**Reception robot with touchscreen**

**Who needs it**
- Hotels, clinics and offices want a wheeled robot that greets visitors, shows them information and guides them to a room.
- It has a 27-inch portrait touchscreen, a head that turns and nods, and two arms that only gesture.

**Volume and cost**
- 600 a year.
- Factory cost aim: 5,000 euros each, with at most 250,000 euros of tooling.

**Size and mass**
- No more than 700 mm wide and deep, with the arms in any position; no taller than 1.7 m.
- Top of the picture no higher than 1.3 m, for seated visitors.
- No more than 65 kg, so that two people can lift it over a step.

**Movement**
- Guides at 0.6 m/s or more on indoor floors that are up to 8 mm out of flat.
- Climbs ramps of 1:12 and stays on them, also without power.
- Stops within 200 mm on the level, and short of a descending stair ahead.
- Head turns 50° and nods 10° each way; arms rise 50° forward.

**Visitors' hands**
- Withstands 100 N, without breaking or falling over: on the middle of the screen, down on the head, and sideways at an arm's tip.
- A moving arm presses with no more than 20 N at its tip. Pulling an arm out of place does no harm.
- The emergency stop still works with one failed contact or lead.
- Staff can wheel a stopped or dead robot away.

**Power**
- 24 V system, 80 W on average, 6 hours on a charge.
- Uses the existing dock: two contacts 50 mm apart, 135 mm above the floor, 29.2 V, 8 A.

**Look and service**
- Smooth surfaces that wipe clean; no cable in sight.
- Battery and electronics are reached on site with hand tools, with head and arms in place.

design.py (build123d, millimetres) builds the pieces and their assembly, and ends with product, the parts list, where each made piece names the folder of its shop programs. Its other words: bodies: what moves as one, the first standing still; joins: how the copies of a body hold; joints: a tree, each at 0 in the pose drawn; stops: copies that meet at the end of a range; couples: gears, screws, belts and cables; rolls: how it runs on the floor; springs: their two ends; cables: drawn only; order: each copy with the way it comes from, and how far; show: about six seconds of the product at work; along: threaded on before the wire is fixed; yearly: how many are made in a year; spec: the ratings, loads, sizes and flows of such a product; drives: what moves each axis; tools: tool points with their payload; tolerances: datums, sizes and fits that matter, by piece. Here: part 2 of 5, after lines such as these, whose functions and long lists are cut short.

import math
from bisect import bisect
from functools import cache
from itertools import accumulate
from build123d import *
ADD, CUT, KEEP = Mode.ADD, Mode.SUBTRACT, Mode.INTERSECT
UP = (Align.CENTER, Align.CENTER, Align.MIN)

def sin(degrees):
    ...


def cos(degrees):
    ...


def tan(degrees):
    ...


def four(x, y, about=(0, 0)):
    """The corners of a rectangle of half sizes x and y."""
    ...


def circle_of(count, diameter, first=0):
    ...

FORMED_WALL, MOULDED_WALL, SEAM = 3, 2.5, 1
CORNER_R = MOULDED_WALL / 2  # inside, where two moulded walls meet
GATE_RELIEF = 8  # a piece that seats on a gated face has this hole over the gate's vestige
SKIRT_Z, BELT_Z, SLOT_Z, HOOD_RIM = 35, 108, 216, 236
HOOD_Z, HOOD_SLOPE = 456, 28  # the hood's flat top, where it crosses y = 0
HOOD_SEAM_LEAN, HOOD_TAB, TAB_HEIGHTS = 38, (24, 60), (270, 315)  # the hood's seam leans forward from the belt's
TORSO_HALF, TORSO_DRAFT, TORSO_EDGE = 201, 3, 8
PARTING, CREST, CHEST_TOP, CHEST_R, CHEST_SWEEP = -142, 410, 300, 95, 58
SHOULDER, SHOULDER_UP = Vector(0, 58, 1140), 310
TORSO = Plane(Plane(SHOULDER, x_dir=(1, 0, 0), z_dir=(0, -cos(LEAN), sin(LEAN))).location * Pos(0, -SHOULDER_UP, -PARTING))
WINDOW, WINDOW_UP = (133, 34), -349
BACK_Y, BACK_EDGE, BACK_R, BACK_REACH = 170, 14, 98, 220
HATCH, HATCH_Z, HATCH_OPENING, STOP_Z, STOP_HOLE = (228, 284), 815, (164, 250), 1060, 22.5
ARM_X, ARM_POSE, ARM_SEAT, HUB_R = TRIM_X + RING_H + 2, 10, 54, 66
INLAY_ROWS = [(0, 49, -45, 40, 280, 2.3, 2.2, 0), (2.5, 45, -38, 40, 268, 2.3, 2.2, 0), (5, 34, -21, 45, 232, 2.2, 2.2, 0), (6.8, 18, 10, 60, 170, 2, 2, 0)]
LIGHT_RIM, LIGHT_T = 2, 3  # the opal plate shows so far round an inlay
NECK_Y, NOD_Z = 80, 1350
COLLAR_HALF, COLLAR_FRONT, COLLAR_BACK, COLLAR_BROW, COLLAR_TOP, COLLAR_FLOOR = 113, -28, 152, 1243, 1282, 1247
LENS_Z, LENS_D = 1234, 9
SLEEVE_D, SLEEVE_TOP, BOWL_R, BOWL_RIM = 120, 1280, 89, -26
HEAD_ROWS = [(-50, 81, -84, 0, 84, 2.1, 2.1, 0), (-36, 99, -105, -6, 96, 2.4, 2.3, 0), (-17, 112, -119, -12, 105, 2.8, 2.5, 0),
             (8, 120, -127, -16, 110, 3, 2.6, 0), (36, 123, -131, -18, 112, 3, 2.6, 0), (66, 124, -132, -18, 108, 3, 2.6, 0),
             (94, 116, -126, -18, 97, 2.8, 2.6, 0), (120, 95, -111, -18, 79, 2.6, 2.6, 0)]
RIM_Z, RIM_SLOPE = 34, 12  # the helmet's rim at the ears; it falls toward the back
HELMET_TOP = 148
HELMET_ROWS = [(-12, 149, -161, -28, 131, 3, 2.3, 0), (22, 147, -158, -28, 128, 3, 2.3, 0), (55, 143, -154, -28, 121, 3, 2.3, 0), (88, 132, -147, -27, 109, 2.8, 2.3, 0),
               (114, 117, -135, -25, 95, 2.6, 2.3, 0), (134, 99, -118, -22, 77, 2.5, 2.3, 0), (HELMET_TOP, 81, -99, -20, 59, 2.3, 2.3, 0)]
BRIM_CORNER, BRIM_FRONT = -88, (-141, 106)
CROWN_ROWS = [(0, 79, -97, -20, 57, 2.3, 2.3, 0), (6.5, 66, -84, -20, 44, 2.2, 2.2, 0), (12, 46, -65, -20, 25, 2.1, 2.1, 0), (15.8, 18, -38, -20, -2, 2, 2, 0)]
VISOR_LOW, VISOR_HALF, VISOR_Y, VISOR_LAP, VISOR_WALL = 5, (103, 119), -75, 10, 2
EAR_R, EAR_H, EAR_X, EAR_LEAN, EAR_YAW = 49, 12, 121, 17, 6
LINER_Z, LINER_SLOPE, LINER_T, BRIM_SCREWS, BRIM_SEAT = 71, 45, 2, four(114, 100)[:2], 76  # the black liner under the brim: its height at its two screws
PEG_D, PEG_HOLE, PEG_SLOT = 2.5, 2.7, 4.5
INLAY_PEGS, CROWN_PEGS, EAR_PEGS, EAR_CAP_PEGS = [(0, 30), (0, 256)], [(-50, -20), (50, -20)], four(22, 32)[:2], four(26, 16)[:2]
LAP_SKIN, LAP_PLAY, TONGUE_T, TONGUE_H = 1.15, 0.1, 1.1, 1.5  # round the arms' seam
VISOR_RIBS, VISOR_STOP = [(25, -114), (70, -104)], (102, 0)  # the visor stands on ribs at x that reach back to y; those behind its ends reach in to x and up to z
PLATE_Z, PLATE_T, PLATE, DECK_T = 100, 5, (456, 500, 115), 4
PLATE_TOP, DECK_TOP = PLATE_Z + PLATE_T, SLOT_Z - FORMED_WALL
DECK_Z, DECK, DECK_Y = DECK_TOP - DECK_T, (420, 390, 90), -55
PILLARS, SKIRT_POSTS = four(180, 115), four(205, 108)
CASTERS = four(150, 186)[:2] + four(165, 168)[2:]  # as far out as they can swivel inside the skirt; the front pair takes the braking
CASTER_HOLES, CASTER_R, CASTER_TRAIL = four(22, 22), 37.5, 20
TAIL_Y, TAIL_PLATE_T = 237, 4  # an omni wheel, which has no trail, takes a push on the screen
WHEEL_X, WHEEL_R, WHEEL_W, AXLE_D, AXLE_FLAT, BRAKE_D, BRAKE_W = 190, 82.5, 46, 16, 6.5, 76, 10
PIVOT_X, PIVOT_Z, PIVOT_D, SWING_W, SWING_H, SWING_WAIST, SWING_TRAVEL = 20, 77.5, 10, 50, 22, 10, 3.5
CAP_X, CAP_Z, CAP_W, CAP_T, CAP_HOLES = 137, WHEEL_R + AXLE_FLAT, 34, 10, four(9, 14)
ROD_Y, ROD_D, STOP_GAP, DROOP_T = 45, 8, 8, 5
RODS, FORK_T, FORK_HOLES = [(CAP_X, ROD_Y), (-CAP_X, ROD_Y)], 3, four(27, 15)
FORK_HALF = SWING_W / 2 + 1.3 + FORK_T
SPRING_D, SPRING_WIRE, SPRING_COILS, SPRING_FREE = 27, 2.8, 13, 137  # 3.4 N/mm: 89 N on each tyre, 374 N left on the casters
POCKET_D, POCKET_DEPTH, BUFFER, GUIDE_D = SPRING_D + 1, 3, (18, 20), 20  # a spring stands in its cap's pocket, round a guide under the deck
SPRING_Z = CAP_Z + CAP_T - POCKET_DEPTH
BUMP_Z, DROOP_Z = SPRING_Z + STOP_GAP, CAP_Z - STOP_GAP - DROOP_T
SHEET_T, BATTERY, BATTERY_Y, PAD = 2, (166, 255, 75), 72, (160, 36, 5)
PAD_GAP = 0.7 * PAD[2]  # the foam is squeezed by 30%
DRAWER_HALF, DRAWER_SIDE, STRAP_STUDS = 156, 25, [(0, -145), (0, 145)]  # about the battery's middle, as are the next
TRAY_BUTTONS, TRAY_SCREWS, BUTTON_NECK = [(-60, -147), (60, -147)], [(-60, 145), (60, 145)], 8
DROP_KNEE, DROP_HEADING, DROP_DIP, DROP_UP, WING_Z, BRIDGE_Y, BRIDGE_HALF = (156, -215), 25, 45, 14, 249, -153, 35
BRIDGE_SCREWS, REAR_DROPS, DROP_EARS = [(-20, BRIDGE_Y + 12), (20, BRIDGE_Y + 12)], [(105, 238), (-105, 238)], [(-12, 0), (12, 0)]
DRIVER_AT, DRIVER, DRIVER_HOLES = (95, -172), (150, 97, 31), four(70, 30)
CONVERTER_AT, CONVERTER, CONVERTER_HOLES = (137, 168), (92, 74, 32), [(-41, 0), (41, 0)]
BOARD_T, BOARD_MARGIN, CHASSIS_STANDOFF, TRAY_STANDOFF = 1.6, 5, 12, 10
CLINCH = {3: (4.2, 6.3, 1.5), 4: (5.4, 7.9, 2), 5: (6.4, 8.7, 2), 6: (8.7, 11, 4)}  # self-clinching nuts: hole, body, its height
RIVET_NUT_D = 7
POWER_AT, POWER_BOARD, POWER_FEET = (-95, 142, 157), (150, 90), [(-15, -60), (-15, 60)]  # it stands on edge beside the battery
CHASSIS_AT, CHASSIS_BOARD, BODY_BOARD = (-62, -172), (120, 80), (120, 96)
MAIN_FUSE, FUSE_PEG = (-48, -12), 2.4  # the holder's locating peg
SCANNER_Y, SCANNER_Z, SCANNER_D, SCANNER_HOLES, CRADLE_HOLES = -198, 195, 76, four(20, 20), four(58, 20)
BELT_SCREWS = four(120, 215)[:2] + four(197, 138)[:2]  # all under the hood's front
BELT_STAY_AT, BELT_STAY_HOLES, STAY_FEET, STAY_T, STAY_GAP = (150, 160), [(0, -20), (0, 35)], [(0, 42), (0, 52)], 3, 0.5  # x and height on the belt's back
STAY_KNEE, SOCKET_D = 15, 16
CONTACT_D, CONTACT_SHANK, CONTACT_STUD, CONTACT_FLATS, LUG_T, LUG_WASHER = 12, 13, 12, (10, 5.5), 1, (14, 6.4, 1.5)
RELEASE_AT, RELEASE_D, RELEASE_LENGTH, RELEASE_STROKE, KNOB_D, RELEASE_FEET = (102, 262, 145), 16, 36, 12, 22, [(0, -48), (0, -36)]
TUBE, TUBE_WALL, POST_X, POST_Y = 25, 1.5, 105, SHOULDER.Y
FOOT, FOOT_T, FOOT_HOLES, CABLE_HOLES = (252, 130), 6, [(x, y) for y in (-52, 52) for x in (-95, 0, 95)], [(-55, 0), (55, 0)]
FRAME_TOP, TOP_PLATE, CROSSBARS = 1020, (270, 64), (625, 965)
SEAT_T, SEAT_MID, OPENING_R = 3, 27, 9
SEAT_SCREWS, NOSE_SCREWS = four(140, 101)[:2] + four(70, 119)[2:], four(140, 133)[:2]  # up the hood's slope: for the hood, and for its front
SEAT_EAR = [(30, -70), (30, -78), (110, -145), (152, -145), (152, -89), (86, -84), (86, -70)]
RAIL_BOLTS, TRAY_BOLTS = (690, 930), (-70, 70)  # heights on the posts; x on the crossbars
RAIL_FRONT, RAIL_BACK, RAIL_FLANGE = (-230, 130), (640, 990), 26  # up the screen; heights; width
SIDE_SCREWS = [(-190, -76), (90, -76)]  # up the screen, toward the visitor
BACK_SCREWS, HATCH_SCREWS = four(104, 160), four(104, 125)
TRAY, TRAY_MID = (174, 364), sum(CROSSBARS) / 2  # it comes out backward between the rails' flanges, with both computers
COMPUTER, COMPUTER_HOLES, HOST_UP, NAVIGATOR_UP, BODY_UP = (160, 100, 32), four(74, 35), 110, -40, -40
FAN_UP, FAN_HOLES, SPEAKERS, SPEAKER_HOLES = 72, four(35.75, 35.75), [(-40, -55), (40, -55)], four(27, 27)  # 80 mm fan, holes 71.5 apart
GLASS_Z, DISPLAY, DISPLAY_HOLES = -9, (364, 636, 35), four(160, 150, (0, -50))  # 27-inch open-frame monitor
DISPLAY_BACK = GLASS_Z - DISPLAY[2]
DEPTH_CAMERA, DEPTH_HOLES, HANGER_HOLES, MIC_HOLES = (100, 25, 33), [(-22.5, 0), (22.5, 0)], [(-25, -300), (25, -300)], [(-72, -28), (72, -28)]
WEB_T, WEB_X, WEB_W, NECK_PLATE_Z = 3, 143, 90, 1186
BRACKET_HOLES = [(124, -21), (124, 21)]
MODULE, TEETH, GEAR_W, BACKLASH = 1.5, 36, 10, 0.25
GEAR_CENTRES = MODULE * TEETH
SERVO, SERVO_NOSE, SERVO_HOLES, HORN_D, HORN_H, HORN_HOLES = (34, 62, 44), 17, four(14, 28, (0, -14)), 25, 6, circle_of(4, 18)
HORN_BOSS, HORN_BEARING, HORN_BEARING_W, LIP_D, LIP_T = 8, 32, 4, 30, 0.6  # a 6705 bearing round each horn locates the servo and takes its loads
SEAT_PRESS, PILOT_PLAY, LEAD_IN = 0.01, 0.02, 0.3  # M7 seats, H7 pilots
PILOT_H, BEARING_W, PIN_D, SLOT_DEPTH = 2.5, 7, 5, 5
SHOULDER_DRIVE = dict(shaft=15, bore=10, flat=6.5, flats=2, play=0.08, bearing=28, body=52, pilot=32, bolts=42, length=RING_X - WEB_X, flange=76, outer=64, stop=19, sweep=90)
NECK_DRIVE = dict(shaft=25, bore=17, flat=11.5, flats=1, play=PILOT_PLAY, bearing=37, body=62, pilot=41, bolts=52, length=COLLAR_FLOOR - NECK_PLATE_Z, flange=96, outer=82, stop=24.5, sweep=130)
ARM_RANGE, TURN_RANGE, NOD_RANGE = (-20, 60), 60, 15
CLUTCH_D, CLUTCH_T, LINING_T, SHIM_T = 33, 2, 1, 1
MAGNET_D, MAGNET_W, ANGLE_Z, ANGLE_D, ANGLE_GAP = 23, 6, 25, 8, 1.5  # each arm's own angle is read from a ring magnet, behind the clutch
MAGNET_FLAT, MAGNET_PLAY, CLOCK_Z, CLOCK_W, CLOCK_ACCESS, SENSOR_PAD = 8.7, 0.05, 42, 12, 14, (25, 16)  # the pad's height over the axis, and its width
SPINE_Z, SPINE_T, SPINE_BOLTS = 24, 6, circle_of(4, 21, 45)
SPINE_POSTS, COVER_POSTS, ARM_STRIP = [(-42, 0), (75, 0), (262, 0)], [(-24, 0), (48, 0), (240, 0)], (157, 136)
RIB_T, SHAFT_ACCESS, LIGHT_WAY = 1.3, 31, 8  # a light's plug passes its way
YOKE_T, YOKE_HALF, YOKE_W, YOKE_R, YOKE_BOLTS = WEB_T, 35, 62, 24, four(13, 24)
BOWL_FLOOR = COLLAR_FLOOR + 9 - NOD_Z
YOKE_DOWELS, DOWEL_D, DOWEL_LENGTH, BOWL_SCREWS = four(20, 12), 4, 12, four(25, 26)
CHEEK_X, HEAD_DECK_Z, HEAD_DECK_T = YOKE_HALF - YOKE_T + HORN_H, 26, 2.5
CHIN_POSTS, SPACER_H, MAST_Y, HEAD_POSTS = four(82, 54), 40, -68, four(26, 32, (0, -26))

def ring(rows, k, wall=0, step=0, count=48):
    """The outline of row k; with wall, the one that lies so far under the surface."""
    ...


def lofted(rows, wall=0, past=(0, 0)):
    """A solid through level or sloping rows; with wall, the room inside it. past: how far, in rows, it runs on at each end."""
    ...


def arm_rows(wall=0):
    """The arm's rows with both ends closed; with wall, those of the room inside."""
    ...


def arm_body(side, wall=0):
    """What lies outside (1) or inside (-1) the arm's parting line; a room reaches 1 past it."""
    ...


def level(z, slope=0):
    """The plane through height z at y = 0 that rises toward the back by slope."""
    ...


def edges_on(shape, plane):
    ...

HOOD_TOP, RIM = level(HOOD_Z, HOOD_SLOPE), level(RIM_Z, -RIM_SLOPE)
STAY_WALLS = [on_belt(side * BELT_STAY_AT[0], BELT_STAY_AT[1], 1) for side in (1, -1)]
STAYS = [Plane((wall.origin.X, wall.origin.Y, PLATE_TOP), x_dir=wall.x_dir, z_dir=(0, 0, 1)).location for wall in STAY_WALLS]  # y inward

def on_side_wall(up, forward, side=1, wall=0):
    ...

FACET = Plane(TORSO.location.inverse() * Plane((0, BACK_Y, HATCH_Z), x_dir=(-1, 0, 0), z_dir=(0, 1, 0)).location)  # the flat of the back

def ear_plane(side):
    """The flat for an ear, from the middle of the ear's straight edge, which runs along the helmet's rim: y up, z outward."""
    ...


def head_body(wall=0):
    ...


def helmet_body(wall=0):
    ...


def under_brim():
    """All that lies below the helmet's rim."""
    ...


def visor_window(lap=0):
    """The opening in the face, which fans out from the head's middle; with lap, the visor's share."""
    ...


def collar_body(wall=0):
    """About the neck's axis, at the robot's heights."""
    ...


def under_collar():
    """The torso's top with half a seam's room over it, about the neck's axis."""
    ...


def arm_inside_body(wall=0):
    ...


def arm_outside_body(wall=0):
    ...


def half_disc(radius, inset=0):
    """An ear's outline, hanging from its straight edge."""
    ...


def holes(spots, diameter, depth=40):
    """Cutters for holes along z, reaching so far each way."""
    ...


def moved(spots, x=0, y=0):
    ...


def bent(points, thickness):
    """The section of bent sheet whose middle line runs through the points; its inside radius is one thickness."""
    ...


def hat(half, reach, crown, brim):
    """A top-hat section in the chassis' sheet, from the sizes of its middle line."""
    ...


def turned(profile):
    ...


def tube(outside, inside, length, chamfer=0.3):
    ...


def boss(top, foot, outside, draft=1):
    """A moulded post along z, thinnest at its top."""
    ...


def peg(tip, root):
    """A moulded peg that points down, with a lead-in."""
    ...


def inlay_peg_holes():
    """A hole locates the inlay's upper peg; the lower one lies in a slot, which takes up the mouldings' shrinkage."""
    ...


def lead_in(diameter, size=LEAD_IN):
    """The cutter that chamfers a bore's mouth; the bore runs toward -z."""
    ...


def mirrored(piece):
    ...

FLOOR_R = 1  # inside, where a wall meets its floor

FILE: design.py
def cross_rib(x, edge, root, side):
    """It spreads a post's load to the walls of the arm's outer (1) or inner (-1) half."""
    thin, thick = RIB_T / 2, RIB_T / 2 + abs(root - edge) * tan(0.6)
    with BuildPart() as rib:
        with BuildSketch(Plane.XZ):
            Polygon(*[(x - thin, edge), (x + thin, edge), (x + thick, root), (x - thick, root)][::side], align=None)
        extrude(amount=HUB_R, both=True)
        add(arm_body(side, MOULDED_WALL - 0.5), mode=KEEP)
    return rib.part


def parting_points(rise=0):
    """The arm's parting line from the side, as (x, z)."""
    points = [(row[0], row[6] + rise) for row in arm_rows()]
    return [point for before, point in zip([(-1000, 0), *points], points) if point[0] - before[0] > 4]


@cache
def seam_outline(inset, count=150):
    """The arm's seam from outside, so far in from the skin."""
    rim = min(arm_body(1).faces().sort_by(SortBy.AREA)[-2:], key=lambda face: face.area).outer_wire()
    points = [Vector((rim @ (k / count)).X, (rim @ (k / count)).Y) for k in range(count)]
    normals = [(points[(k + 1) % count] - points[k - 1]).cross(Vector(0, 0, 1)).normalized() for k in range(count)]
    return Face(Wire([Edge.make_spline([p - n * math.copysign(inset, n.dot(p)) for p, n in zip(points, normals)], periodic=True)]))


def along_seam(low, high, outer, inner=None):
    """What lies between two heights over the arm's parting line, and between two insets from its skin."""
    with BuildPart() as band:
        with BuildSketch(Plane.XZ):
            with BuildLine():
                lower, upper = Spline(parting_points(low)), Spline(parting_points(high))
                for end, out in ((0, -10), (1, 10)):
                    Polyline(lower @ end, lower @ end + (out, 0), upper @ end + (out, 0), upper @ end)
            make_face()
        extrude(amount=100, both=True)
        extrude(seam_outline(outer), amount=ARM_SEAT, dir=(0, 0, 1), mode=KEEP)
        if inner:
            extrude(seam_outline(inner), amount=ARM_SEAT, dir=(0, 0, 1), mode=CUT)
    return band.part


def make_arm_inside():
    with BuildPart() as half:
        add(arm_inside_body())
        add(arm_inside_body(MOULDED_WALL), mode=CUT)
        with Locations((0, 0, SPINE_Z)):  # the room inside the hub
            Cylinder(HUB_R - 8, 20, align=UP, mode=CUT)
        add(along_seam(-0.6, TONGUE_H, LAP_SKIN + LAP_PLAY, LAP_SKIN + LAP_PLAY + TONGUE_T))
        add(cross_rib(SPINE_POSTS[-1][0], SPINE_Z - 0.5, 10, -1))
        for (x, y), floor in zip(SPINE_POSTS, (1.5, 11.5, 13.5)):
            with Locations((x, y)):
                add(boss(SPINE_Z, floor, 6.5))
                add(boss(max(floor + 1.5, 15), SPINE_Z + 1, 2.2, 0.5), mode=CUT)
        with Locations(SPINE_POSTS[0]):  # cored from the hub's face
            add(boss(13, -1, 3.6), mode=CUT)
        add(holes([(0, 0)], 32), mode=CUT)
        hub = half.faces().filter_by(GeomType.CONE).sort_by(SortBy.AREA)[-2:]
        fillet([edge for edge in hub.edges() if edge.length > HUB_R and (edge @ 0).Z > 1], CORNER_R)  # round the hub's floor and root
    return half.part


ARM_GATE = (ARM_STRIP[0], 24)


def make_arm_outside():
    with BuildPart() as half:
        add(arm_outside_body())
        add(arm_outside_body(MOULDED_WALL), mode=CUT)
        add(along_seam(-2, TONGUE_H + 2 * LAP_PLAY, LAP_SKIN), mode=CUT)
        extrude(Pos(0, 0, ARM_SEAT) * Rot(0, 0, -90) * inlay_peg_holes(), amount=4, both=True, mode=CUT)
        add(cross_rib(COVER_POSTS[-1][0], SPINE_Z + SPINE_T + 6, ARM_SEAT - 1, 1))
        with Locations(COVER_POSTS):
            add(boss(SPINE_Z + SPINE_T, ARM_SEAT - 1, 7.4))
            add(turned([(0, SPINE_Z), (4, SPINE_Z), (3.4, ARM_SEAT - 1.7), (6.8, ARM_SEAT), (6.8, ARM_SEAT + 1), (0, ARM_SEAT + 1)]), mode=CUT)
        with BuildSketch(Plane.XY.offset(ARM_SEAT + 1)):  # the light comes out here
            with Locations((ARM_STRIP[0], 0)):
                SlotOverall(ARM_STRIP[1], 30)
            Circle(SHAFT_ACCESS / 2)  # over the shaft's screws
        extrude(amount=-6, mode=CUT)
    return half.part


INLAY_WALL, DOME_LAND = 2, 1.2


def dome_body(rows, wall=0):
    with BuildPart() as body:
        with Locations((0, 0, DOME_LAND - wall)):
            add(lofted(rows))
        extrude(body.faces().sort_by(Axis.Z)[0], amount=DOME_LAND)
    return body.part


def dome(rows, wall, pegs, reach):
    """A shallow cap that stands on its rim."""
    room = dome_body(rows, wall)
    with BuildPart() as cap:
        add(dome_body(rows))
        add(room, mode=CUT)
        for spot in pegs:
            roof = max(hit.Z for hit, _ in room.find_intersection_points(Axis(spot, (0, 0, 1))))
            add(Pos(*spot) * peg(-reach, roof + wall / 2))
    return cap.part


def make_arm_inlay():
    return dome(INLAY_ROWS, INLAY_WALL, INLAY_PEGS, LIGHT_T + MOULDED_WALL)


def make_crown():
    return dome(CROWN_ROWS, MOULDED_WALL, CROWN_PEGS, MOULDED_WALL)


COLLAR_SCREWS = circle_of(4, NECK_DRIVE["outer"], 45)
SLEEVE_GATES = circle_of(4, 94)  # where the sleeve's gate lies, whichever way round the sleeve is screwed on
LENS = Plane((0, COLLAR_FRONT - NECK_Y, LENS_Z), x_dir=(1, 0, 0), z_dir=(0, -1, 0))


@cache
def collar_as_moulded():
    with BuildPart() as collar:
        add(collar_body())
        add(collar_body(MOULDED_WALL), mode=CUT)
        add(under_collar(), mode=CUT)
        add([Pos(0, 0, COLLAR_FLOOR) * hole for hole in holes([(0, 0)], 68, 6) + holes(COLLAR_SCREWS, 4.5, 6) + holes(SLEEVE_GATES, GATE_RELIEF, 6)], mode=CUT)
    return collar.part


def make_collar():
    with BuildPart() as collar:
        add(collar_as_moulded())
        add(LENS * holes([(0, 0)], LENS_D, 6)[0], mode=CUT)
    return collar.part


SLEEVE_Z = COLLAR_FLOOR + MOULDED_WALL


def sleeve_profile(wall=0):
    top = SLEEVE_TOP - SLEEVE_Z + wall
    return [(0, wall), (SLEEVE_D - 1.2 - 2 * wall, wall), (SLEEVE_D - 2 * wall, top), (0, top)]


def make_neck_sleeve():
    with BuildPart() as sleeve:
        add(turned(sleeve_profile()))
        add(turned(sleeve_profile(2)), mode=CUT)
        fillet(edges_on(sleeve, level(2)), FLOOR_R)
        fillet(edges_on(sleeve, level(0)), FLOOR_R + 1.5)
        add(holes([(0, 0)], 68) + holes(COLLAR_SCREWS, 4.5), mode=CUT)
    return sleeve.part


@cache
def bowl_body(wall=0):
    neck = SLEEVE_D / 2 - 4.5 - wall
    waist = -math.sqrt((BOWL_R - wall) ** 2 - neck ** 2)
    with BuildPart() as body:
        Sphere(BOWL_R - wall)
        split(bisect_by=level(waist))
        with Locations((0, 0, BOWL_FLOOR + wall)):
            Cone(neck - 1, neck, waist - BOWL_FLOOR - wall, align=UP)
        fillet(edges_on(body, level(waist)), CORNER_R + wall)
        split(bisect_by=level(BOWL_RIM + wall), keep=Keep.BOTTOM)
    return body.part


def make_neck_bowl():
    with BuildPart() as bowl:
        add(bowl_body())
        add(bowl_body(MOULDED_WALL), mode=CUT)
        fillet(edges_on(bowl, level(BOWL_FLOOR + MOULDED_WALL)), FLOOR_R)
        add(holes([(0, 0)], NECK_FLANGE + 1, 100) + holes(BOWL_SCREWS, 3.4, 100), mode=CUT)
    return bowl.part


CHIN_POST_TOP = HEAD_DECK_Z - SPACER_H
EAR_WIRE = (0, -20)
EAR_HOLES = [(EAR_WIRE, LIGHT_WAY), *((spot, PEG_HOLE) for spot in EAR_PEGS)]
VISOR_GAP, VISOR_TOP, VISOR_FOOT = 0.15, 109, VISOR_LOW - 4 - VISOR_LAP  # the gap is the glue's
CHIN_LAND = 1.5  # the wall ends so high round the neck's opening


def hanging_rib(width, depth):
    """A drafted rib from its top edge down."""
    with BuildPart() as rib:
        with BuildSketch(-Plane.XY):
            Rectangle(width, depth)
        extrude(amount=30, taper=-0.6)
    return rib.part


def ear_flat(side):
    """The cutter for an ear's flat, which runs into the flange with a radius."""
    with BuildPart() as cutter:
        with Locations(ear_plane(side)):
            Box(200, 200, 30, align=UP)
        split(bisect_by=RIM, keep=Keep.BOTTOM)
        fillet([edge for edge in edges_on(cutter, RIM) if edge in edges_on(cutter, ear_plane(side))], CORNER_R)
    return cutter.part


@cache
def face_as_moulded():
    with BuildPart() as brim:
        add(helmet_body(MOULDED_WALL + 0.6))
        split(bisect_by=RIM.offset(MOULDED_WALL), keep=Keep.BOTTOM)
    flange = Pos(0, 0, -MOULDED_WALL / cos(RIM_SLOPE)) * brim.faces().filter_by(RIM).sort_by(Axis.Z)[-1]
    chin = level(HEAD_ROWS[0][0])
    opening = ring(HEAD_ROWS, 0, MOULDED_WALL)
    with BuildPart() as face:
        add(lofted(HEAD_ROWS, past=(0.1, 0)))
        extrude(flange, amount=6, dir=(0, 0, 1))  # closes the gap to the helmet
        split(bisect_by=RIM.offset(MOULDED_WALL), keep=Keep.BOTTOM)
        split(bisect_by=chin)
        fillet(face.faces().filter_by(RIM).sort_by(Axis(RIM.origin, RIM.z_dir))[0].inner_wires()[0].edges(), CORNER_R)
        add([ear_flat(side) for side in (1, -1)], mode=CUT)
        add(head_body(MOULDED_WALL).split(chin.offset(CHIN_LAND)), mode=CUT)
        add(Solid.make_loft([opening, Pos(0, 0, 2 * CHIN_LAND) * ring(HEAD_ROWS, 0, MOULDED_WALL - 0.1)], ruled=True), mode=CUT)
        add(visor_window(), mode=CUT)
        with Locations((0, BRIM_CORNER + 4, RIM_Z)):  # the flange ends beside the visor
            Box(320, 100, 60, align=(Align.CENTER, Align.MAX, Align.MIN), mode=CUT)
        with BuildPart(mode=Mode.PRIVATE) as posts:
            with Locations(CHIN_POSTS):
                add(turned([(4, CHIN_POST_TOP), (7.5, CHIN_POST_TOP), (8.3, -50), (3.4, -50), (4, CHIN_POST_TOP - 4)]))
            for side in (1, -1):  # the visor's seat
                for x, y in VISOR_RIBS:
                    add(Pos(side * x, y - 10, VISOR_FOOT) * hanging_rib(RIB_T, 20))
                add(Pos(side * (VISOR_STOP[0] + 10), VISOR_Y + VISOR_LAP + VISOR_GAP + RIB_T / 2, VISOR_STOP[1]) * hanging_rib(20, RIB_T))
            add(head_body(MOULDED_WALL / 2), mode=KEEP)
        add(posts.part)
    return face.part


def make_face_shell():
    with BuildPart() as face:
        add(face_as_moulded())
        add([ear_plane(side) * holes([spot], diameter, 6)[0] for side in (1, -1) for spot, diameter in EAR_HOLES], mode=CUT)
    return face.part


def make_visor():
    with BuildPart() as visor:
        add(lofted(HEAD_ROWS, MOULDED_WALL + VISOR_GAP, (0.225, 0.125)))
        add(lofted(HEAD_ROWS, MOULDED_WALL + VISOR_GAP + VISOR_WALL, (0.3, 0.2)), mode=CUT)
        split(bisect_by=Plane.XZ.offset(-VISOR_Y - VISOR_LAP))
        split(bisect_by=level(VISOR_FOOT))
        split(bisect_by=level(VISOR_TOP), keep=Keep.BOTTOM)
    return visor.part


def make_helmet():
    with BuildPart() as helmet:
        add(helmet_body())
        add(helmet_body(MOULDED_WALL), mode=CUT)
        add(under_brim(), mode=CUT)
        add([Pos(0, 0, HELMET_TOP) * hole for hole in holes(HEAD_POSTS, 3.4, 6) + holes(CROWN_PEGS, PEG_HOLE, 6)], mode=CUT)  # under the crown
        with BuildPart(mode=Mode.PRIVATE) as posts:  # for the liner's screws
            with Locations([(*spot, BRIM_SEAT + LINER_T) for spot in BRIM_SCREWS]):
                add(boss(0, 35, 6))
                add(boss(36, -1, 1.8, 0.5), mode=CUT)
            add(helmet_body(MOULDED_WALL / 2), mode=KEEP)
        add(posts.part)
    return helmet.part


LINER = level(LINER_Z + BRIM_SCREWS[0][1] * tan(LINER_SLOPE), -LINER_SLOPE)


def liner_wells(wall=0):
    """The room for the heads of the liner's screws; with wall, the cups round it."""
    return [Pos(*spot) * boss(BRIM_SEAT + wall, BRIM_SEAT - 20, 6.5 + 1.6 * wall) for spot in BRIM_SCREWS]


def make_brim_liner():
    """It closes the gap between brim and visor."""
    rise = LINER_T / cos(LINER_SLOPE)

    def drafted(body, plane, low, high, swell):
        """The body's section, drawn straight up between two heights; its top swells by that share."""
        section = body.split(plane).faces().filter_by(plane)[0]
        top = scale(section, 1 + swell, about=section.center(), mode=Mode.PRIVATE).face()
        return Solid.make_loft([Pos(0, 0, low) * section.outer_wire(), Pos(0, 0, high) * top.outer_wire()], ruled=True)

    plate = drafted(lofted(HELMET_ROWS, MOULDED_WALL + 0.4), LINER.offset(LINER_T), -rise, 0, -0.001)
    opening = drafted(lofted(HEAD_ROWS, MOULDED_WALL - 0.5), LINER, -rise, 2 * rise, 0.003)
    with BuildPart() as liner:
        add(plate)
        add(opening, mode=CUT)
        split(bisect_by=Plane.XZ.offset(-BRIM_CORNER - 1))
        add([cup.split(LINER.offset(LINER_T / 2)) for cup in liner_wells(LINER_T)])
        add(liner_wells(), mode=CUT)
        add(holes([(*spot, BRIM_SEAT) for spot in BRIM_SCREWS], 3.2, 4), mode=CUT)
    return liner.part


@cache
def ear_body(wall=0):
    with BuildPart() as body:
        extrude(half_disc(EAR_R, wall), amount=EAR_H - wall, taper=8)
        fillet(body.edges().group_by(Axis.Z)[-1], 3 - wall)
    return body.part


EAR_GATE = (0, -36)


def make_ear():
    with BuildPart() as ear:
        add(ear_body())
        add(ear_body(2), mode=CUT)
        add(holes([EAR_WIRE], 22), mode=CUT)  # the light comes out here
        add(holes(EAR_CAP_PEGS, PEG_HOLE), mode=CUT)
        with Locations(EAR_PEGS):
            add(peg(-MOULDED_WALL, EAR_H - 1))
    return ear.part


def make_ear_cap():
    with BuildPart() as cap:
        extrude(half_disc(EAR_R, 5 + LIGHT_RIM), amount=1.5)
        with Locations(EAR_CAP_PEGS):
            add(peg(-EAR_LIGHT_T - 2, 1))
    return cap.part


# ---------------------------------------------------------------- the skin's pieces: cut from sheet
EAR_LIGHT_T = 2


def make_ear_light():
    with BuildPart() as plate:
        extrude(half_disc(EAR_R, 5), amount=EAR_LIGHT_T)
        add(holes(EAR_CAP_PEGS, PEG_HOLE) + holes([EAR_GATE], GATE_RELIEF), mode=CUT)
    return plate.part


def make_arm_light():
    with BuildPart() as plate:
        extrude(Face(ring([INLAY_ROWS[0], (1, *INLAY_ROWS[0][1:])], 0, -LIGHT_RIM)), amount=LIGHT_T, dir=(0, 0, 1))
        extrude(inlay_peg_holes(), amount=LIGHT_T, mode=CUT)
        add(holes([(side * ARM_GATE[1], ARM_GATE[0]) for side in (1, -1)], GATE_RELIEF), mode=CUT)  # it goes on either way up
    return plate.part


def make_camera_window():
    with BuildPart() as window:
        with BuildSketch():
            SlotOverall(WINDOW[0] + 12, WINDOW[1] + 12)
        extrude(amount=2)
    return window.part


def make_hood_tab():
    with BuildPart() as tab:
        with BuildSketch():
            RectangleRounded(*HOOD_TAB, 4)
        extrude(amount=FORMED_WALL)
    return tab.part


def make_hatch():
    with BuildPart() as hatch:
        with BuildSketch():
            RectangleRounded(*HATCH, 14)
            with Locations(HATCH_SCREWS + moved(FAN_HOLES, y=FAN_UP) + [spot for at in SPEAKERS for spot in moved(SPEAKER_HOLES, *at)]):
                Circle(4.5 / 2, mode=CUT)
            for (x, y), radius in [((0, FAN_UP), 37), *((at, 26) for at in SPEAKERS)]:  # grilles
                for rise in range(4 - 8 * (radius // 8), radius - 4, 8):
                    with Locations((x, y + rise)):
                        SlotOverall(2 * round(math.sqrt(radius ** 2 - rise ** 2)), 4, mode=CUT)
            with Locations((0, -108)), GridLocations(50, 8, 3, 2):  # air inlet
                SlotOverall(42, 4, mode=CUT)
        extrude(amount=FORMED_WALL)
    return hatch.part


# ---------------------------------------------------------------- chassis
def board_holes(size, at=(0, 0)):
    return four(size[0] / 2 - BOARD_MARGIN, size[1] / 2 - BOARD_MARGIN, at)


STANDOFF_D = 4.2
CHASSIS_STANDOFFS = board_holes(CHASSIS_BOARD, CHASSIS_AT)
CASTER_SCREWS, TAIL_SCREWS = [spot for at in CASTERS for spot in moved(CASTER_HOLES, *at)], moved(CASTER_HOLES, y=TAIL_Y)
DRAWER_SCREWS = moved(TRAY_BUTTONS + TRAY_SCREWS, y=BATTERY_Y)
DROP_SCREWS = [spot for at in REAR_DROPS for spot in moved(DROP_EARS, *at)]
UNIT_SCREWS = moved(DRIVER_HOLES, *DRIVER_AT) + moved(CONVERTER_HOLES, *CONVERTER_AT) + moved(POWER_FEET, *POWER_AT[:2])
STAY_SCREWS = [tuple((stay * Pos(*spot)).position)[:2] for stay in STAYS for spot in STAY_FEET] + moved(RELEASE_FEET, *RELEASE_AT[:2])
PLATE_WAYS, WAY_D = [(104, -58), (-104, -58)], 30  # cables come up here; a motor's plug passes the grommet
CAP_ROOM, BRAKE_ROOM = 5, 24  # inboard of an axle's cap, which leans that way as its buffer gives, and outboard of it


def round_holes(*groups):
    """A sketch of holes; a group is (spots, diameter). Tapped holes are drawn at the thread's size."""
    return [Pos(*spot) * Face(Wire.make_circle(diameter / 2)) for spots, diameter in groups for spot in spots]


def make_chassis_plate():
    with BuildPart() as plate:
        with BuildSketch():
            RectangleRounded(*PLATE)
            with Locations((0, TAIL_Y)):
                RectangleRounded(64, 64, 8)
            for middle, *size in (((0, 125), 130, 150), ((0, -78), 84, 70), ((76, 0), 56, 64), ((-76, 0), 56, 64), (CHASSIS_AT, 90, 50), ((76, -172), 80, 60)):  # lightening
                with Locations(middle):
                    RectangleRounded(*size, 12, mode=CUT)
            for side in (-1, 1):
                with Locations((side * (WHEEL_X + 15), 0)):
                    RectangleRounded(WHEEL_W + 40, 176, 6, mode=CUT)
                with Locations((side * (CAP_X + (BRAKE_ROOM - CAP_ROOM) / 2), 11)):  # the axle's cap and the brake rise here
                    RectangleRounded(CAP_ROOM + CAP_W + BRAKE_ROOM, 108, 6, mode=CUT)
            add(round_holes((PILLARS, 9), (SKIRT_POSTS, 5.5), (CASTER_SCREWS + TAIL_SCREWS + FORK_HOLES + DRAWER_SCREWS, 5), (UNIT_SCREWS + STAY_SCREWS, 4),
                            (DROP_SCREWS, 3), (CHASSIS_STANDOFFS, STANDOFF_D), (PLATE_WAYS, WAY_D)), mode=CUT)
        extrude(amount=PLATE_T)
    return plate.part


FOOT_SCREWS, RISER_D = moved(FOOT_HOLES, y=POST_Y), 36


def make_deck():
    with BuildPart() as deck:
        with BuildSketch() as outline:
            with Locations((0, DECK_Y)):
                Rectangle(*DECK[:2])
            fillet(outline.vertices().group_by(Axis.Y)[0], DECK[2])
            fillet(outline.vertices().group_by(Axis.Y)[-1], 30)
            with Locations((-86, -76), (86, -76)):  # lightening
                RectangleRounded(144, 106, 15, mode=CUT)
            with Locations((-178, 50), (178, 50)):
                RectangleRounded(36, 90, 12, mode=CUT)
            with Locations((0, POST_Y)):
                RectangleRounded(50, 70, 10, mode=CUT)
            add(round_holes((PILLARS, 9), (RODS, 6.6), (FOOT_SCREWS, CLINCH[6][0]), (BELT_SCREWS + BRIDGE_SCREWS, 4), (moved(CRADLE_HOLES, y=SCANNER_Y), 3),
                            (moved(CABLE_HOLES, y=POST_Y), RISER_D), ([(0, SCANNER_Y)], SCANNER_D + 4)), mode=CUT)
        extrude(amount=DECK_T)
    return deck.part


def spacer_profile(outside, length, thread, depth):
    """Tapped at both ends, the drill running on past the thread."""
    return [(0, depth), (thread, depth), (thread, 0, 0.3), (outside, 0, 0.5), (outside, length, 0.5), (thread, length, 0.3), (thread, length - depth), (0, length - depth)]


PILLAR, SKIRT_POST = (16, DECK_Z - PLATE_TOP, 8, 18), (12, PLATE_Z - SKIRT_Z - FORMED_WALL, 5, 13)  # diameter, length, thread, its depth


def make_pillar():
    return turned(spacer_profile(*PILLAR))


def make_skirt_post():
    return turned(spacer_profile(*SKIRT_POST))

def make_pivot_fork():
    """Between the two pivots, whose axes run along y. One fork holds both, so that the wheels have no toe."""
    leg, top, pins = FORK_HALF - FORK_T / 2, PLATE_Z - PIVOT_Z - FORK_T / 2, [(PIVOT_X, 0), (-PIVOT_X, 0)]
    with BuildPart() as fork:
        extrude(Plane.YZ * bent([(-leg, -13), (-leg, top), (leg, top), (leg, -13)], FORK_T), amount=PIVOT_X + 16, both=True)
        add(holes(FORK_HOLES, 5.5), mode=CUT)
        add([Plane.XZ * hole for hole in holes(pins, PIVOT_D)], mode=CUT)
        add([Plane((x, side * FORK_HALF, 0), z_dir=(0, side, 0)) * lead_in(PIVOT_D) for x, _ in pins for side in (1, -1)], mode=CUT)
    return fork.part


CLAMP_AT, AXLE_UP, ROD_HOLE, BUSH_D, CAP_DEPTH, WAIST_R = CAP_X - PIVOT_X, WHEEL_R - PIVOT_Z, 13, 12, 14, 10
SWING_ENDS, SWING_STEPS = (-12, CLAMP_AT + CAP_W / 2), (12, CLAMP_AT - CAP_W / 2)
GROOVE_END = SWING_STEPS[1] - WAIST_R - 2


@cache
def swing_outline():
    """From the side: the pivot's eye, a waist that the motor's lead passes over, and the axle's clamp."""
    (start, end), (eye, clamp), top, waist = SWING_ENDS, SWING_STEPS, SWING_H / 2, SWING_WAIST - SWING_H / 2
    with BuildSketch() as outline:
        Polygon((start, -top), (end, -top), (end, top), (clamp, top), (clamp, waist), (eye, waist), (eye, top), (start, top), align=None)
        fillet(outline.vertices().group_by(Axis.Y)[1], WAIST_R)
    return outline.sketch


def make_swing_arm():
    """About the pivot's axis, which runs along y. The motor's axle is laid into an open groove."""
    with BuildPart() as arm:
        extrude(Plane.XZ * swing_outline(), amount=SWING_W / 2, both=True)
        add([Plane.XZ * holes([(0, 0)], BUSH_D)[0], *(Plane((0, side * SWING_W / 2, 0), z_dir=(0, side, 0)) * lead_in(BUSH_D, 0.5) for side in (1, -1))], mode=CUT)
        with BuildSketch(Plane.YZ.offset(GROOVE_END)):
            with Locations((0, AXLE_UP + AXLE_D / 2)):
                SlotOverall(2 * AXLE_D, AXLE_D, rotation=90)
        extrude(amount=SWING_ENDS[1] - GROOVE_END, mode=CUT)
        with Locations((GROOVE_END, 0, AXLE_UP)):
            Sphere(AXLE_D / 2, rotation=(0, 90, 0), mode=CUT)
        add([Pos(0, 0, SWING_H / 2) * hole for hole in holes(moved(CAP_HOLES, CLAMP_AT), 5, CAP_DEPTH)], mode=CUT)
    return arm.part


def axle_cap_as_cut():
    half = CAP_W / 2
    with BuildPart() as cap:
        with BuildSketch() as outline:
            Polygon((-half, -22), (half, -22), (half, ROD_Y + half), (-half, ROD_Y + half), align=None)
            fillet(outline.vertices().group_by(Axis.Y)[-1], 15)
            fillet(outline.vertices().group_by(Axis.Y)[0], 4)
            add(round_holes((CAP_HOLES, 5.5), ([(0, ROD_Y)], ROD_HOLE)), mode=CUT)
        extrude(amount=CAP_T)
    return cap.part


def make_axle_cap():
    """It presses on the axle's flat; the spring stands in the pocket of its lug."""
    with BuildPart() as cap:
        add(axle_cap_as_cut())
        add(holes([(0, ROD_Y, CAP_T)], POCKET_D, POCKET_DEPTH), mode=CUT)
    return cap.part


PIN_GROOVE, PIN_GROOVE_D = (2 * FORK_HALF + 0.6, 1.1), 8  # where it starts, its width; for a DIN 6799 clip
PIN_END, PIN_CENTRE = sum(PIN_GROOVE) + 2.5, 2.5
PIVOT_PIN = [(0, -3), (15, -3, 0.5), (15, 0), (PIVOT_D - 0.04, 0), (PIVOT_D - 0.04, PIN_GROOVE[0]), (PIN_GROOVE_D, PIN_GROOVE[0]), (PIN_GROOVE_D, sum(PIN_GROOVE)),
             (PIVOT_D - 0.04, sum(PIN_GROOVE)), (PIVOT_D - 0.04, PIN_END, 0.7), (PIN_CENTRE, PIN_END), (0, PIN_END - PIN_CENTRE / 2 / tan(30))]
# The lower thread takes its nut while the spring is still free; a spanner on the flats above the deck holds the rod.
ROD_LENGTH, ROD_THREADS, ROD_WASHER, ROD_FLATS = DECK_Z - DROOP_Z, (23, 20), (18, 6.4, 1.6), (4, 7)
ROD_TOP = ROD_LENGTH + ROD_THREADS[1]
SPRING_ROD = [(0, -ROD_THREADS[0]), (6, -ROD_THREADS[0], 0.6), (6, 0), (ROD_D, 0, 0.3), (ROD_D, ROD_LENGTH), (6, ROD_LENGTH), (6, ROD_TOP, 0.6), (0, ROD_TOP)]
GUIDE_Z = BUMP_Z + BUFFER[1]
SPRING_GUIDE = tube(GUIDE_D, ROD_D + 0.2, DECK_Z - GUIDE_Z, 1)


def spanner_flats(across, length):
    """Cutters for two flats that face along y, from z = 0 up."""
    return [Pos(-20, y) * Solid.make_box(40, 10, length) for y in (across / 2, -across / 2 - 10)]


def make_pivot_pin():
    return turned(PIVOT_PIN)


def make_spring_rod():
    with BuildPart() as rod:
        add(turned(SPRING_ROD))
        with Locations((0, 0, ROD_TOP - ROD_FLATS[1])):
            add(spanner_flats(*ROD_FLATS), mode=CUT)
    return rod.part


def make_spring_guide():
    return turned(SPRING_GUIDE)


def washer(outside, inside, thickness):
    with BuildPart() as part:
        with BuildSketch():
            Circle(outside / 2)
            Circle(inside / 2, mode=CUT)
        extrude(amount=thickness)
    return part.part


def make_wheel_spring():
    return washer(SPRING_D, SPRING_D - 2 * SPRING_WIRE, DECK_Z - SPRING_Z)


BUFFER_BORE = ROD_D - 0.25  # the rubber grips the rod


def make_bump_stop():
    return washer(BUFFER[0], BUFFER_BORE, BUFFER[1])


def make_droop_stop():
    return washer(20, BUFFER_BORE, DROOP_T)


def make_battery_tray():
    """A drawer that slides out at the back: its nose goes under two buttons, and two screws hold its tail."""
    side, floor = BATTERY[0] / 2 + 0.5 + SHEET_T / 2, SHEET_T / 2
    with BuildPart() as tray:
        extrude(Plane.XZ * bent([(-side, DRAWER_SIDE), (-side, floor), (side, floor), (side, DRAWER_SIDE)], SHEET_T), amount=DRAWER_HALF, both=True)
        with BuildSketch():
            RectangleRounded(60, 220, 12)  # lightening
            with Locations(moved(TRAY_BUTTONS, y=-10)):
                SlotCenterToCenter(20, BUTTON_NECK + 0.6, rotation=90)
            with Locations([(x, -DRAWER_HALF) for x, _ in TRAY_BUTTONS]):  # the slots' flared mouths
                RegularPolygon(BUTTON_NECK, 4)
            add(round_holes((TRAY_SCREWS, 5.5), (STRAP_STUDS, 5)))
        extrude(amount=SHEET_T, mode=CUT)
    return tray.part


STRAP_H = BATTERY[2] + 2 * PAD_GAP


def make_battery_strap():
    """It stands on the tray's floor."""
    with BuildPart() as strap:
        extrude(Plane.YZ * hat(BATTERY[1] / 2 + 0.5 + SHEET_T / 2, DRAWER_HALF - 2, STRAP_H + SHEET_T / 2, SHEET_T / 2), amount=20, both=True)
        add(holes(STRAP_STUDS, 5.5), mode=CUT)
    return strap.part


BUTTON_H = SHEET_T + 3.3
TRAY_BUTTON = [(5.2, 0, 0.2), (BUTTON_NECK, 0, 0.2), (BUTTON_NECK, SHEET_T + 0.3), (16, SHEET_T + 0.3, 1), (16, BUTTON_H, 0.3), (5.2, BUTTON_H, 0.2)]


def make_tray_button():
    return turned(TRAY_BUTTON)


def make_power_bracket():
    """From the heel of its upright, whose board faces -x."""
    height = POWER_AT[2] - PLATE_TOP
    with BuildPart() as bracket:
        extrude(Plane.XZ * bent([(POWER_FEET[0][0] - 8, SHEET_T / 2), (-SHEET_T / 2, SHEET_T / 2), (-SHEET_T / 2, height + POWER_BOARD[1] / 2)], SHEET_T), amount=POWER_BOARD[0] / 2 + 2, both=True)
        with BuildSketch(Plane.YZ):
            with Locations((0, height)):  # air reaches the board's back
                RectangleRounded(POWER_BOARD[0] - 40, POWER_BOARD[1] - 30, 12)
            add(round_holes((board_holes(POWER_BOARD, (0, height)), STANDOFF_D)))
        extrude(amount=-SHEET_T, mode=CUT)
        add(holes(POWER_FEET, 4.5, 5), mode=CUT)
    return bracket.part


WING_TIPS = [Pos(side * DROP_KNEE[0], DROP_KNEE[1], WING_Z) * Rot(0, 0, side * DROP_HEADING) for side in (1, -1)]  # they point toward -y
FRONT_DROPS = [tip * Rot(90 + DROP_DIP, 0, 0) * Pos(0, DROP_UP, SHEET_T / 2) for tip in WING_TIPS]


def make_sensor_bridge():
    """At the robot's own coordinates. Its leg stands behind the scanner, and its wings lie above the scan, inside the hood."""
    lead, tab, tab_half, foot = 12, DROP_UP + 8, 20, DECK_TOP + SHEET_T / 2
    outer, inner = ((WING_TIPS[0] * Pos(x, lead)).position for x in (tab_half, -tab_half))
    wing = [(inner.X, inner.Y), (outer.X, outer.Y), (BRIDGE_HALF, BRIDGE_Y - lead)]
    with BuildPart() as bridge:
        with BuildSketch(Plane.XY.offset(WING_Z - SHEET_T / 2)):
            Polygon(*wing, *((-x, y) for x, y in wing[::-1]), (0, SCANNER_Y), align=None)
        extrude(amount=SHEET_T)
        extrude(Plane.YZ * bent([(BRIDGE_Y - lead, WING_Z), (BRIDGE_Y, WING_Z), (BRIDGE_Y, foot), (BRIDGE_SCREWS[0][1] + 8, foot)], SHEET_T), amount=BRIDGE_HALF, both=True)
        for tip in WING_TIPS:
            extrude(tip * Plane.YZ.location * bent([(lead, 0), (0, 0), (-tab * sin(DROP_DIP), tab * cos(DROP_DIP))], SHEET_T), amount=tab_half, both=True)
        add([place * hole for place in FRONT_DROPS for hole in holes(DROP_EARS, CLINCH[3][0], 3)] + [Pos(0, 0, foot) * hole for hole in holes(BRIDGE_SCREWS, 4.5, 3)], mode=CUT)
    return bridge.part


def make_battery_pad():
    with BuildPart() as pad:
        with BuildSketch():
            RectangleRounded(PAD[1], PAD[0], 4)
        extrude(amount=PAD[2])
    return pad.part


def make_scanner_cradle():
    with BuildPart() as cradle:
        extrude(Plane.XZ * hat(SCANNER_D / 2 + 5, 66, -SHEET_T / 2, DECK_Z - SCANNER_Z - SHEET_T / 2), amount=30, both=True)
        add(holes(SCANNER_HOLES, 3.4) + holes(CRADLE_HOLES, 3.4), mode=CUT)
    return cradle.part


def make_belt_stay():
    """On the chassis plate, y inward; its upright leans with the belt's back, and its knee clears the skirt's rim."""
    wall = Plane(STAYS[0].inverse() * STAY_WALLS[0].offset(-FORMED_WALL - STAY_GAP - STAY_T / 2).location)
    top = wall.from_local_coords((0, BELT_STAY_HOLES[-1][1] + 10))
    heel = top - wall.y_dir * ((top.Z - STAY_T / 2) / wall.y_dir.Z)
    knee = heel + wall.y_dir * STAY_KNEE
    with BuildPart() as stay:
        extrude(Plane.YZ * bent([(top.Y, top.Z), (knee.Y, knee.Z), (heel.Y + STAY_KNEE, heel.Z), (STAY_FEET[-1][1] + 7, heel.Z)], STAY_T), amount=12, both=True)
        add(holes(STAY_FEET, 4.5, 5) + [wall * hole for hole in holes(BELT_STAY_HOLES, CLINCH[4][0], 5)], mode=CUT)
    return stay.part


def make_release_bracket():
    """From the heel of its upright, which faces the back."""
    height = RELEASE_AT[2] - PLATE_TOP
    with BuildPart() as bracket:
        extrude(Plane.YZ * bent([(RELEASE_FEET[0][1] - 7, STAY_T / 2), (-STAY_T / 2, STAY_T / 2), (-STAY_T / 2, height + 14)], STAY_T), amount=13, both=True)
        add([*holes(RELEASE_FEET, 4.5, 5), Plane.XZ * holes([(0, height)], RELEASE_D + 0.2, 5)[0]], mode=CUT)
    return bracket.part


# A panel nut on the shank holds it in the belt. The lug is clamped on the shank's end, metal to metal, under a spring washer.
CONTACT_END, CONTACT_HEAD = CONTACT_SHANK + CONTACT_STUD, 8  # the heads reach the dock before the release knob does
DOCK_CONTACT = [(0, CONTACT_HEAD), (24, CONTACT_HEAD, 1.5), (24, 0), (CONTACT_D, 0), (CONTACT_D, -CONTACT_SHANK, 0.6), (6, -CONTACT_SHANK), (6, -CONTACT_END, 0.6), (0, -CONTACT_END)]


def make_dock_contact():
    with BuildPart() as contact:
        add(turned(DOCK_CONTACT))
        with Locations((0, 0, -CONTACT_SHANK)):
            add(spanner_flats(*CONTACT_FLATS), mode=CUT)
    return contact.part


def board(size, *pegs):
    with BuildPart() as part:
        with BuildSketch():
            Rectangle(*size)
            add(round_holes((board_holes(size), 3.2), *pegs), mode=CUT)
        extrude(amount=BOARD_T)
    return part.part


def make_power_board():
    return board(POWER_BOARD, ([MAIN_FUSE], FUSE_PEG))


def make_chassis_board():
    return board(CHASSIS_BOARD)


def make_body_board():
    return board(BODY_BOARD)


# ---------------------------------------------------------------- torso frame
POST_Z, POST_LENGTH, BETWEEN_POSTS = DECK_TOP + FOOT_T, FRAME_TOP - DECK_TOP - 2 * FOOT_T, 2 * POST_X - TUBE


def make_frame_foot():
    with BuildPart() as foot:
        with BuildSketch():
            RectangleRounded(*FOOT, 8)
            add(round_holes((FOOT_HOLES, 6.6), (CABLE_HOLES, RISER_D)), mode=CUT)
            RectangleRounded(50, 70, 10, mode=CUT)  # lightening
        extrude(amount=FOOT_T)
    return foot.part


def square_tube(length):
    with BuildPart() as part:
        with BuildSketch():
            RectangleRounded(TUBE, TUBE, 2 * TUBE_WALL)
            RectangleRounded(TUBE - 2 * TUBE_WALL, TUBE - 2 * TUBE_WALL, TUBE_WALL, mode=CUT)
        extrude(amount=length)
    return part.part


def make_frame_post():
    with BuildPart() as post:
        add(square_tube(POST_LENGTH))
        add([Plane.YZ * hole for hole in holes([(0, z - POST_Z) for z in RAIL_BOLTS], RIVET_NUT_D)], mode=CUT)
    return post.part


def make_crossbar():
    with BuildPart() as bar:
        add(square_tube(BETWEEN_POSTS))
        add([Plane.YZ * hole for hole in holes([(0, BETWEEN_POSTS / 2 + x) for x in TRAY_BOLTS], RIVET_NUT_D)], mode=CUT)
    return bar.part


def make_hood_seat():
    """A channel, whose flanges are welded to the posts. Its two ears bridge the hood's seam."""
    flange = (BETWEEN_POSTS - SEAT_T) / 2
    with BuildPart() as seat:
        extrude(Plane.XZ.offset(-SEAT_MID) * bent([(-flange, -22), (-flange, SEAT_T / 2), (flange, SEAT_T / 2), (flange, -22)], SEAT_T), amount=105, both=True)
        with BuildSketch() as ears:
            Polygon(*SEAT_EAR, align=None)
            fillet(ears.vertices().group_by(Axis.X)[-1], 8)
            mirror(about=Plane.YZ)
        extrude(amount=SEAT_T)
        with BuildSketch():
            with Locations((0, POST_Y / cos(HOOD_SLOPE))):  # both harnesses pass here
                RectangleRounded(150, 64, 12)
            with Locations((0, -22)):  # lightening
                RectangleRounded(110, 70, 12)
            add(round_holes((SEAT_SCREWS + NOSE_SCREWS, CLINCH[4][0])))
        extrude(amount=SEAT_T, mode=CUT)
    return seat.part


BRACKET_SCREWS = [(side * x, y) for side in (1, -1) for x, y in BRACKET_HOLES]


def make_frame_top():
    with BuildPart() as top:
        with BuildSketch():
            RectangleRounded(*TOP_PLATE, 5)
            SlotOverall(140, 32, mode=CUT)
            add(round_holes((BRACKET_SCREWS, 5.5)), mode=CUT)
        extrude(amount=FOOT_T)
    return top.part


RAIL_X = POST_X + TUBE / 2


@cache
def make_right_rail():
    """At the robot's own coordinates: a web on the post, folded out behind the display and in under the back."""
    web, face, lead = RAIL_X + SHEET_T / 2, DISPLAY_BACK - SHEET_T / 2, 12
    wall = FORMED_WALL + SHEET_T / 2

    def on_wall(forward):
        return TORSO_HALF - (forward - PARTING) * tan(TORSO_DRAFT) - wall / cos(TORSO_DRAFT), forward

    root = [TORSO.from_local_coords((0, up, face - lead)) for up in RAIL_FRONT]
    heel = BACK_Y - FORMED_WALL - SHEET_T / 2
    with BuildPart() as rail:
        with BuildSketch(Plane.YZ.offset(RAIL_X)):
            Polygon((root[0].Y, root[0].Z), (POST_Y - 20, RAIL_BACK[0]), (heel - lead, RAIL_BACK[0]), (heel - lead, RAIL_BACK[1]), (POST_Y - 20, RAIL_BACK[1]), (root[1].Y, root[1].Z), align=None)
            with Locations((116, HATCH_Z)):  # a hand's way in from the hatch
                RectangleRounded(56, 260, 20, mode=CUT)
            add(round_holes(([(POST_Y, z) for z in RAIL_BOLTS], 5.5)), mode=CUT)
        extrude(amount=SHEET_T)
        front = bent([(web, face - lead), (web, face), on_wall(face), on_wall(SIDE_SCREWS[0][1] - 10)], SHEET_T)
        extrude(TORSO.location * Plane.XZ.offset(-RAIL_FRONT[0]).location * front, amount=RAIL_FRONT[1] - RAIL_FRONT[0], dir=TORSO.y_dir)
        back = bent([(web, heel - lead), (web, heel), (RAIL_X - RAIL_FLANGE, heel)], SHEET_T)
        extrude(Plane.XY.offset(RAIL_BACK[0]) * back, amount=RAIL_BACK[1] - RAIL_BACK[0], dir=(0, 0, 1))
        add([TORSO.location * Pos(0, 0, face) * hole for hole in holes(DISPLAY_HOLES[1::2], 4.5, 4)], mode=CUT)
        add([TORSO.location * on_side_wall(*spot, wall=wall).location * holes([(0, 0)], CLINCH[4][0], 4)[0] for spot in SIDE_SCREWS], mode=CUT)
        add([TORSO.location * FACET.location * hole for hole in holes((BACK_SCREWS + HATCH_SCREWS)[::2], CLINCH[4][0], 8)], mode=CUT)
    return rail.part


def make_left_rail():
    return mirrored(make_right_rail())


TRAY_STANDOFFS = board_holes(BODY_BOARD, (0, BODY_UP))
TRAY_HOLES = [(x, z - TRAY_MID) for z in CROSSBARS for x in TRAY_BOLTS]


def make_computer_tray():
    with BuildPart() as tray:
        with BuildSketch():
            RectangleRounded(*TRAY, 6)
            with Locations((0, 35), (0, -115)):  # cable ways
                SlotOverall(116, 26, mode=CUT)
            with Locations((0, HOST_UP)):  # lightening
                RectangleRounded(116, 76, 12, mode=CUT)
            add(round_holes((TRAY_HOLES, 5.5), (moved(COMPUTER_HOLES, y=HOST_UP) + moved(COMPUTER_HOLES, y=NAVIGATOR_UP), CLINCH[4][0]), (TRAY_STANDOFFS, STANDOFF_D)), mode=CUT)
        extrude(amount=SHEET_T)
    return tray.part


def make_camera_hanger():
    with BuildPart() as hanger:
        with BuildSketch():
            with Locations((0, (WINDOW_UP + HANGER_HOLES[0][1]) / 2)):
                RectangleRounded(70, HANGER_HOLES[0][1] - WINDOW_UP + 20, 6)
            add(round_holes((HANGER_HOLES, 4.5), (moved(DEPTH_HOLES, y=WINDOW_UP), 3.4)), mode=CUT)
        extrude(amount=SHEET_T)
    return hanger.part


# ---------------------------------------------------------------- servo drives
def drive_bolts(drive):
    return circle_of(4, drive["bolts"], 45)


def servo_holes(y=0):
    return round_holes(([(0, y)], LIP_D), (moved(SERVO_HOLES, y=y), 3.4))


def drive_holes(drive):
    """For a bearing housing and, beside it toward -y, its servo. Both large holes are bored afterwards."""
    return round_holes(([(0, 0)], drive["pilot"] - 0.8), (drive_bolts(drive), 4.5)) + servo_holes(-GEAR_CENTRES)


HORN_SEAT, PILOT_CHAMFER = HORN_BEARING - SEAT_PRESS, 0.5


def horn_seat():
    """The cutter for a horn's bearing, which comes from behind the plate and stops on a lip."""
    return turned([(0, -LIP_T), (HORN_SEAT, -LIP_T), (HORN_SEAT, LEAD_IN - WEB_T), (HORN_SEAT + 2 * LEAD_IN, -WEB_T), (0, -WEB_T)])


def drive_seats(drive):
    """The cutters for the housing's pilot and the horn's bearing; bored in one set-up, they fix the gears' centres."""
    pilot = drive["pilot"] + PILOT_PLAY
    return [*holes([(0, 0)], pilot, WEB_T), lead_in(pilot, PILOT_CHAMFER), Pos(0, -GEAR_CENTRES) * horn_seat()]


@cache
def bracket_as_bent():
    """About the shoulder's axis, y up; both flanges fold toward the robot's middle."""
    low, high, reach = FRAME_TOP - SHOULDER.Z + WEB_T / 2, NECK_PLATE_Z - SHOULDER.Z - 1.5 * WEB_T, -30
    with BuildPart() as bracket:
        extrude(Plane.YZ * bent([(low, reach), (low, -WEB_T / 2), (high, -WEB_T / 2), (high, reach)], WEB_T), amount=WEB_W / 2, both=True)
        extrude(drive_holes(SHOULDER_DRIVE), amount=-WEB_T, mode=CUT)
        add([Plane.XZ * hole for hole in holes([(y, x - WEB_X) for x, y in BRACKET_HOLES], CLINCH[5][0], 150)], mode=CUT)
    return bracket.part


def make_shoulder_bracket():
    with BuildPart() as bracket:
        add(bracket_as_bent())
        add(drive_seats(SHOULDER_DRIVE), mode=CUT)
    return bracket.part


NECK_PLATE_SCREWS, ON_NECK_PLATE = moved(BRACKET_SCREWS, y=POST_Y - NECK_Y), Pos(0, 0, WEB_T) * Rot(0, 0, 90)


@cache
def neck_plate_as_cut():
    """About the neck's axis."""
    with BuildPart() as plate:
        with BuildSketch():
            with Locations((0, -10)):
                RectangleRounded(2 * WEB_X - 10, 92, 8)
            add([Rot(0, 0, 90) * hole for hole in drive_holes(NECK_DRIVE)] + round_holes((NECK_PLATE_SCREWS, 5.5)), mode=CUT)
        extrude(amount=WEB_T)
    return plate.part


def make_neck_plate():
    with BuildPart() as plate:
        add(neck_plate_as_cut())
        add([ON_NECK_PLATE * seat for seat in drive_seats(NECK_DRIVE)], mode=CUT)
    return plate.part


def housing_profile(drive):
    """Both bearings stop on the shoulders of the narrower bore between them."""
    seat, length, clear = drive["bearing"] - SEAT_PRESS, drive["length"], drive["bearing"] - 3
    return [(seat, -PILOT_H, 0.4), (drive["pilot"], -PILOT_H, 0.4), (drive["pilot"], 0), (drive["body"], 0, 0.5), (drive["body"], length - 8), (drive["flange"], length - 8, 0.5),
            (drive["flange"], length, 0.5), (seat, length, 0.4), (seat, length - BEARING_W), (clear, length - BEARING_W), (clear, BEARING_W - PILOT_H), (seat, BEARING_W - PILOT_H)]


TAPPED_DEPTH = 12


def stop_slot(drive):
    with BuildSketch() as slot:
        with BuildLine(mode=Mode.PRIVATE) as path:
            CenterArc((0, 0), drive["stop"], 90 - drive["sweep"] / 2, drive["sweep"])
        SlotArc(path.line.edge(), PIN_D + 1)
    return slot.sketch


def housing(drive):
    with BuildPart() as part:
        add(turned(housing_profile(drive)))
        add(holes(drive_bolts(drive), 4, TAPPED_DEPTH), mode=CUT)
        add([Pos(0, 0, drive["length"]) * hole for hole in holes(circle_of(4, drive["outer"], 45), 4, 9)], mode=CUT)
        with BuildSketch(Plane.XY.offset(drive["length"])):  # the stop pin runs here
            add(stop_slot(drive))
        extrude(amount=-SLOT_DEPTH, mode=CUT)
    return part.part


def radial(radius, z=ANGLE_Z):
    """On the line of a shoulder's angle sensor, which stands on top of the housing, or beside it; z outward."""
    return Plane((0, radius, z), z_dir=(0, 1, 0)).location


def flat_on(height, z, length):
    """The cutter for one flat that faces +y, from z up."""
    return Pos(0, 0, z) * spanner_flats(2 * height, length)[0]


def make_shoulder_housing():
    with BuildPart() as part:
        add(housing(SHOULDER_DRIVE))
        add([radial(SENSOR_PAD[0], z) * holes([(0, 0)], d, 20)[0] for z, d in ((ANGLE_Z, ANGLE_D), (CLOCK_Z, CLOCK_ACCESS))], mode=CUT)
        add(flat_on(SENSOR_PAD[0], ANGLE_Z - SENSOR_PAD[1] / 2, SENSOR_PAD[1]), mode=CUT)  # the sensor's nut locks on it
    return part.part


def make_neck_housing():
    return housing(NECK_DRIVE)


GEAR_Z, CLUTCH_GEAR_Z = -HORN_H - GEAR_W, -PILOT_H - SHIM_T - CLUTCH_T - LINING_T - GEAR_W
CLUTCH_END = CLUTCH_GEAR_Z - LINING_T - CLUTCH_T
STOP_FLANGE_T, SHOULDER_FLANGE, NECK_FLANGE, SHOULDER_END, NECK_END = 7, 46, 64, -28, -26
SHOULDER_PINS = [(SHOULDER_DRIVE["stop"] * cos(a), SHOULDER_DRIVE["stop"] * sin(a)) for a in (90 + sum(ARM_RANGE) / 2, 90 - sum(ARM_RANGE) / 2)]  # right, left
NECK_PIN = (0, NECK_DRIVE["stop"])
NECK_BOLTS, NECK_DOWELS = ([(y, x) for x, y in spots] for spots in (YOKE_BOLTS, YOKE_DOWELS))
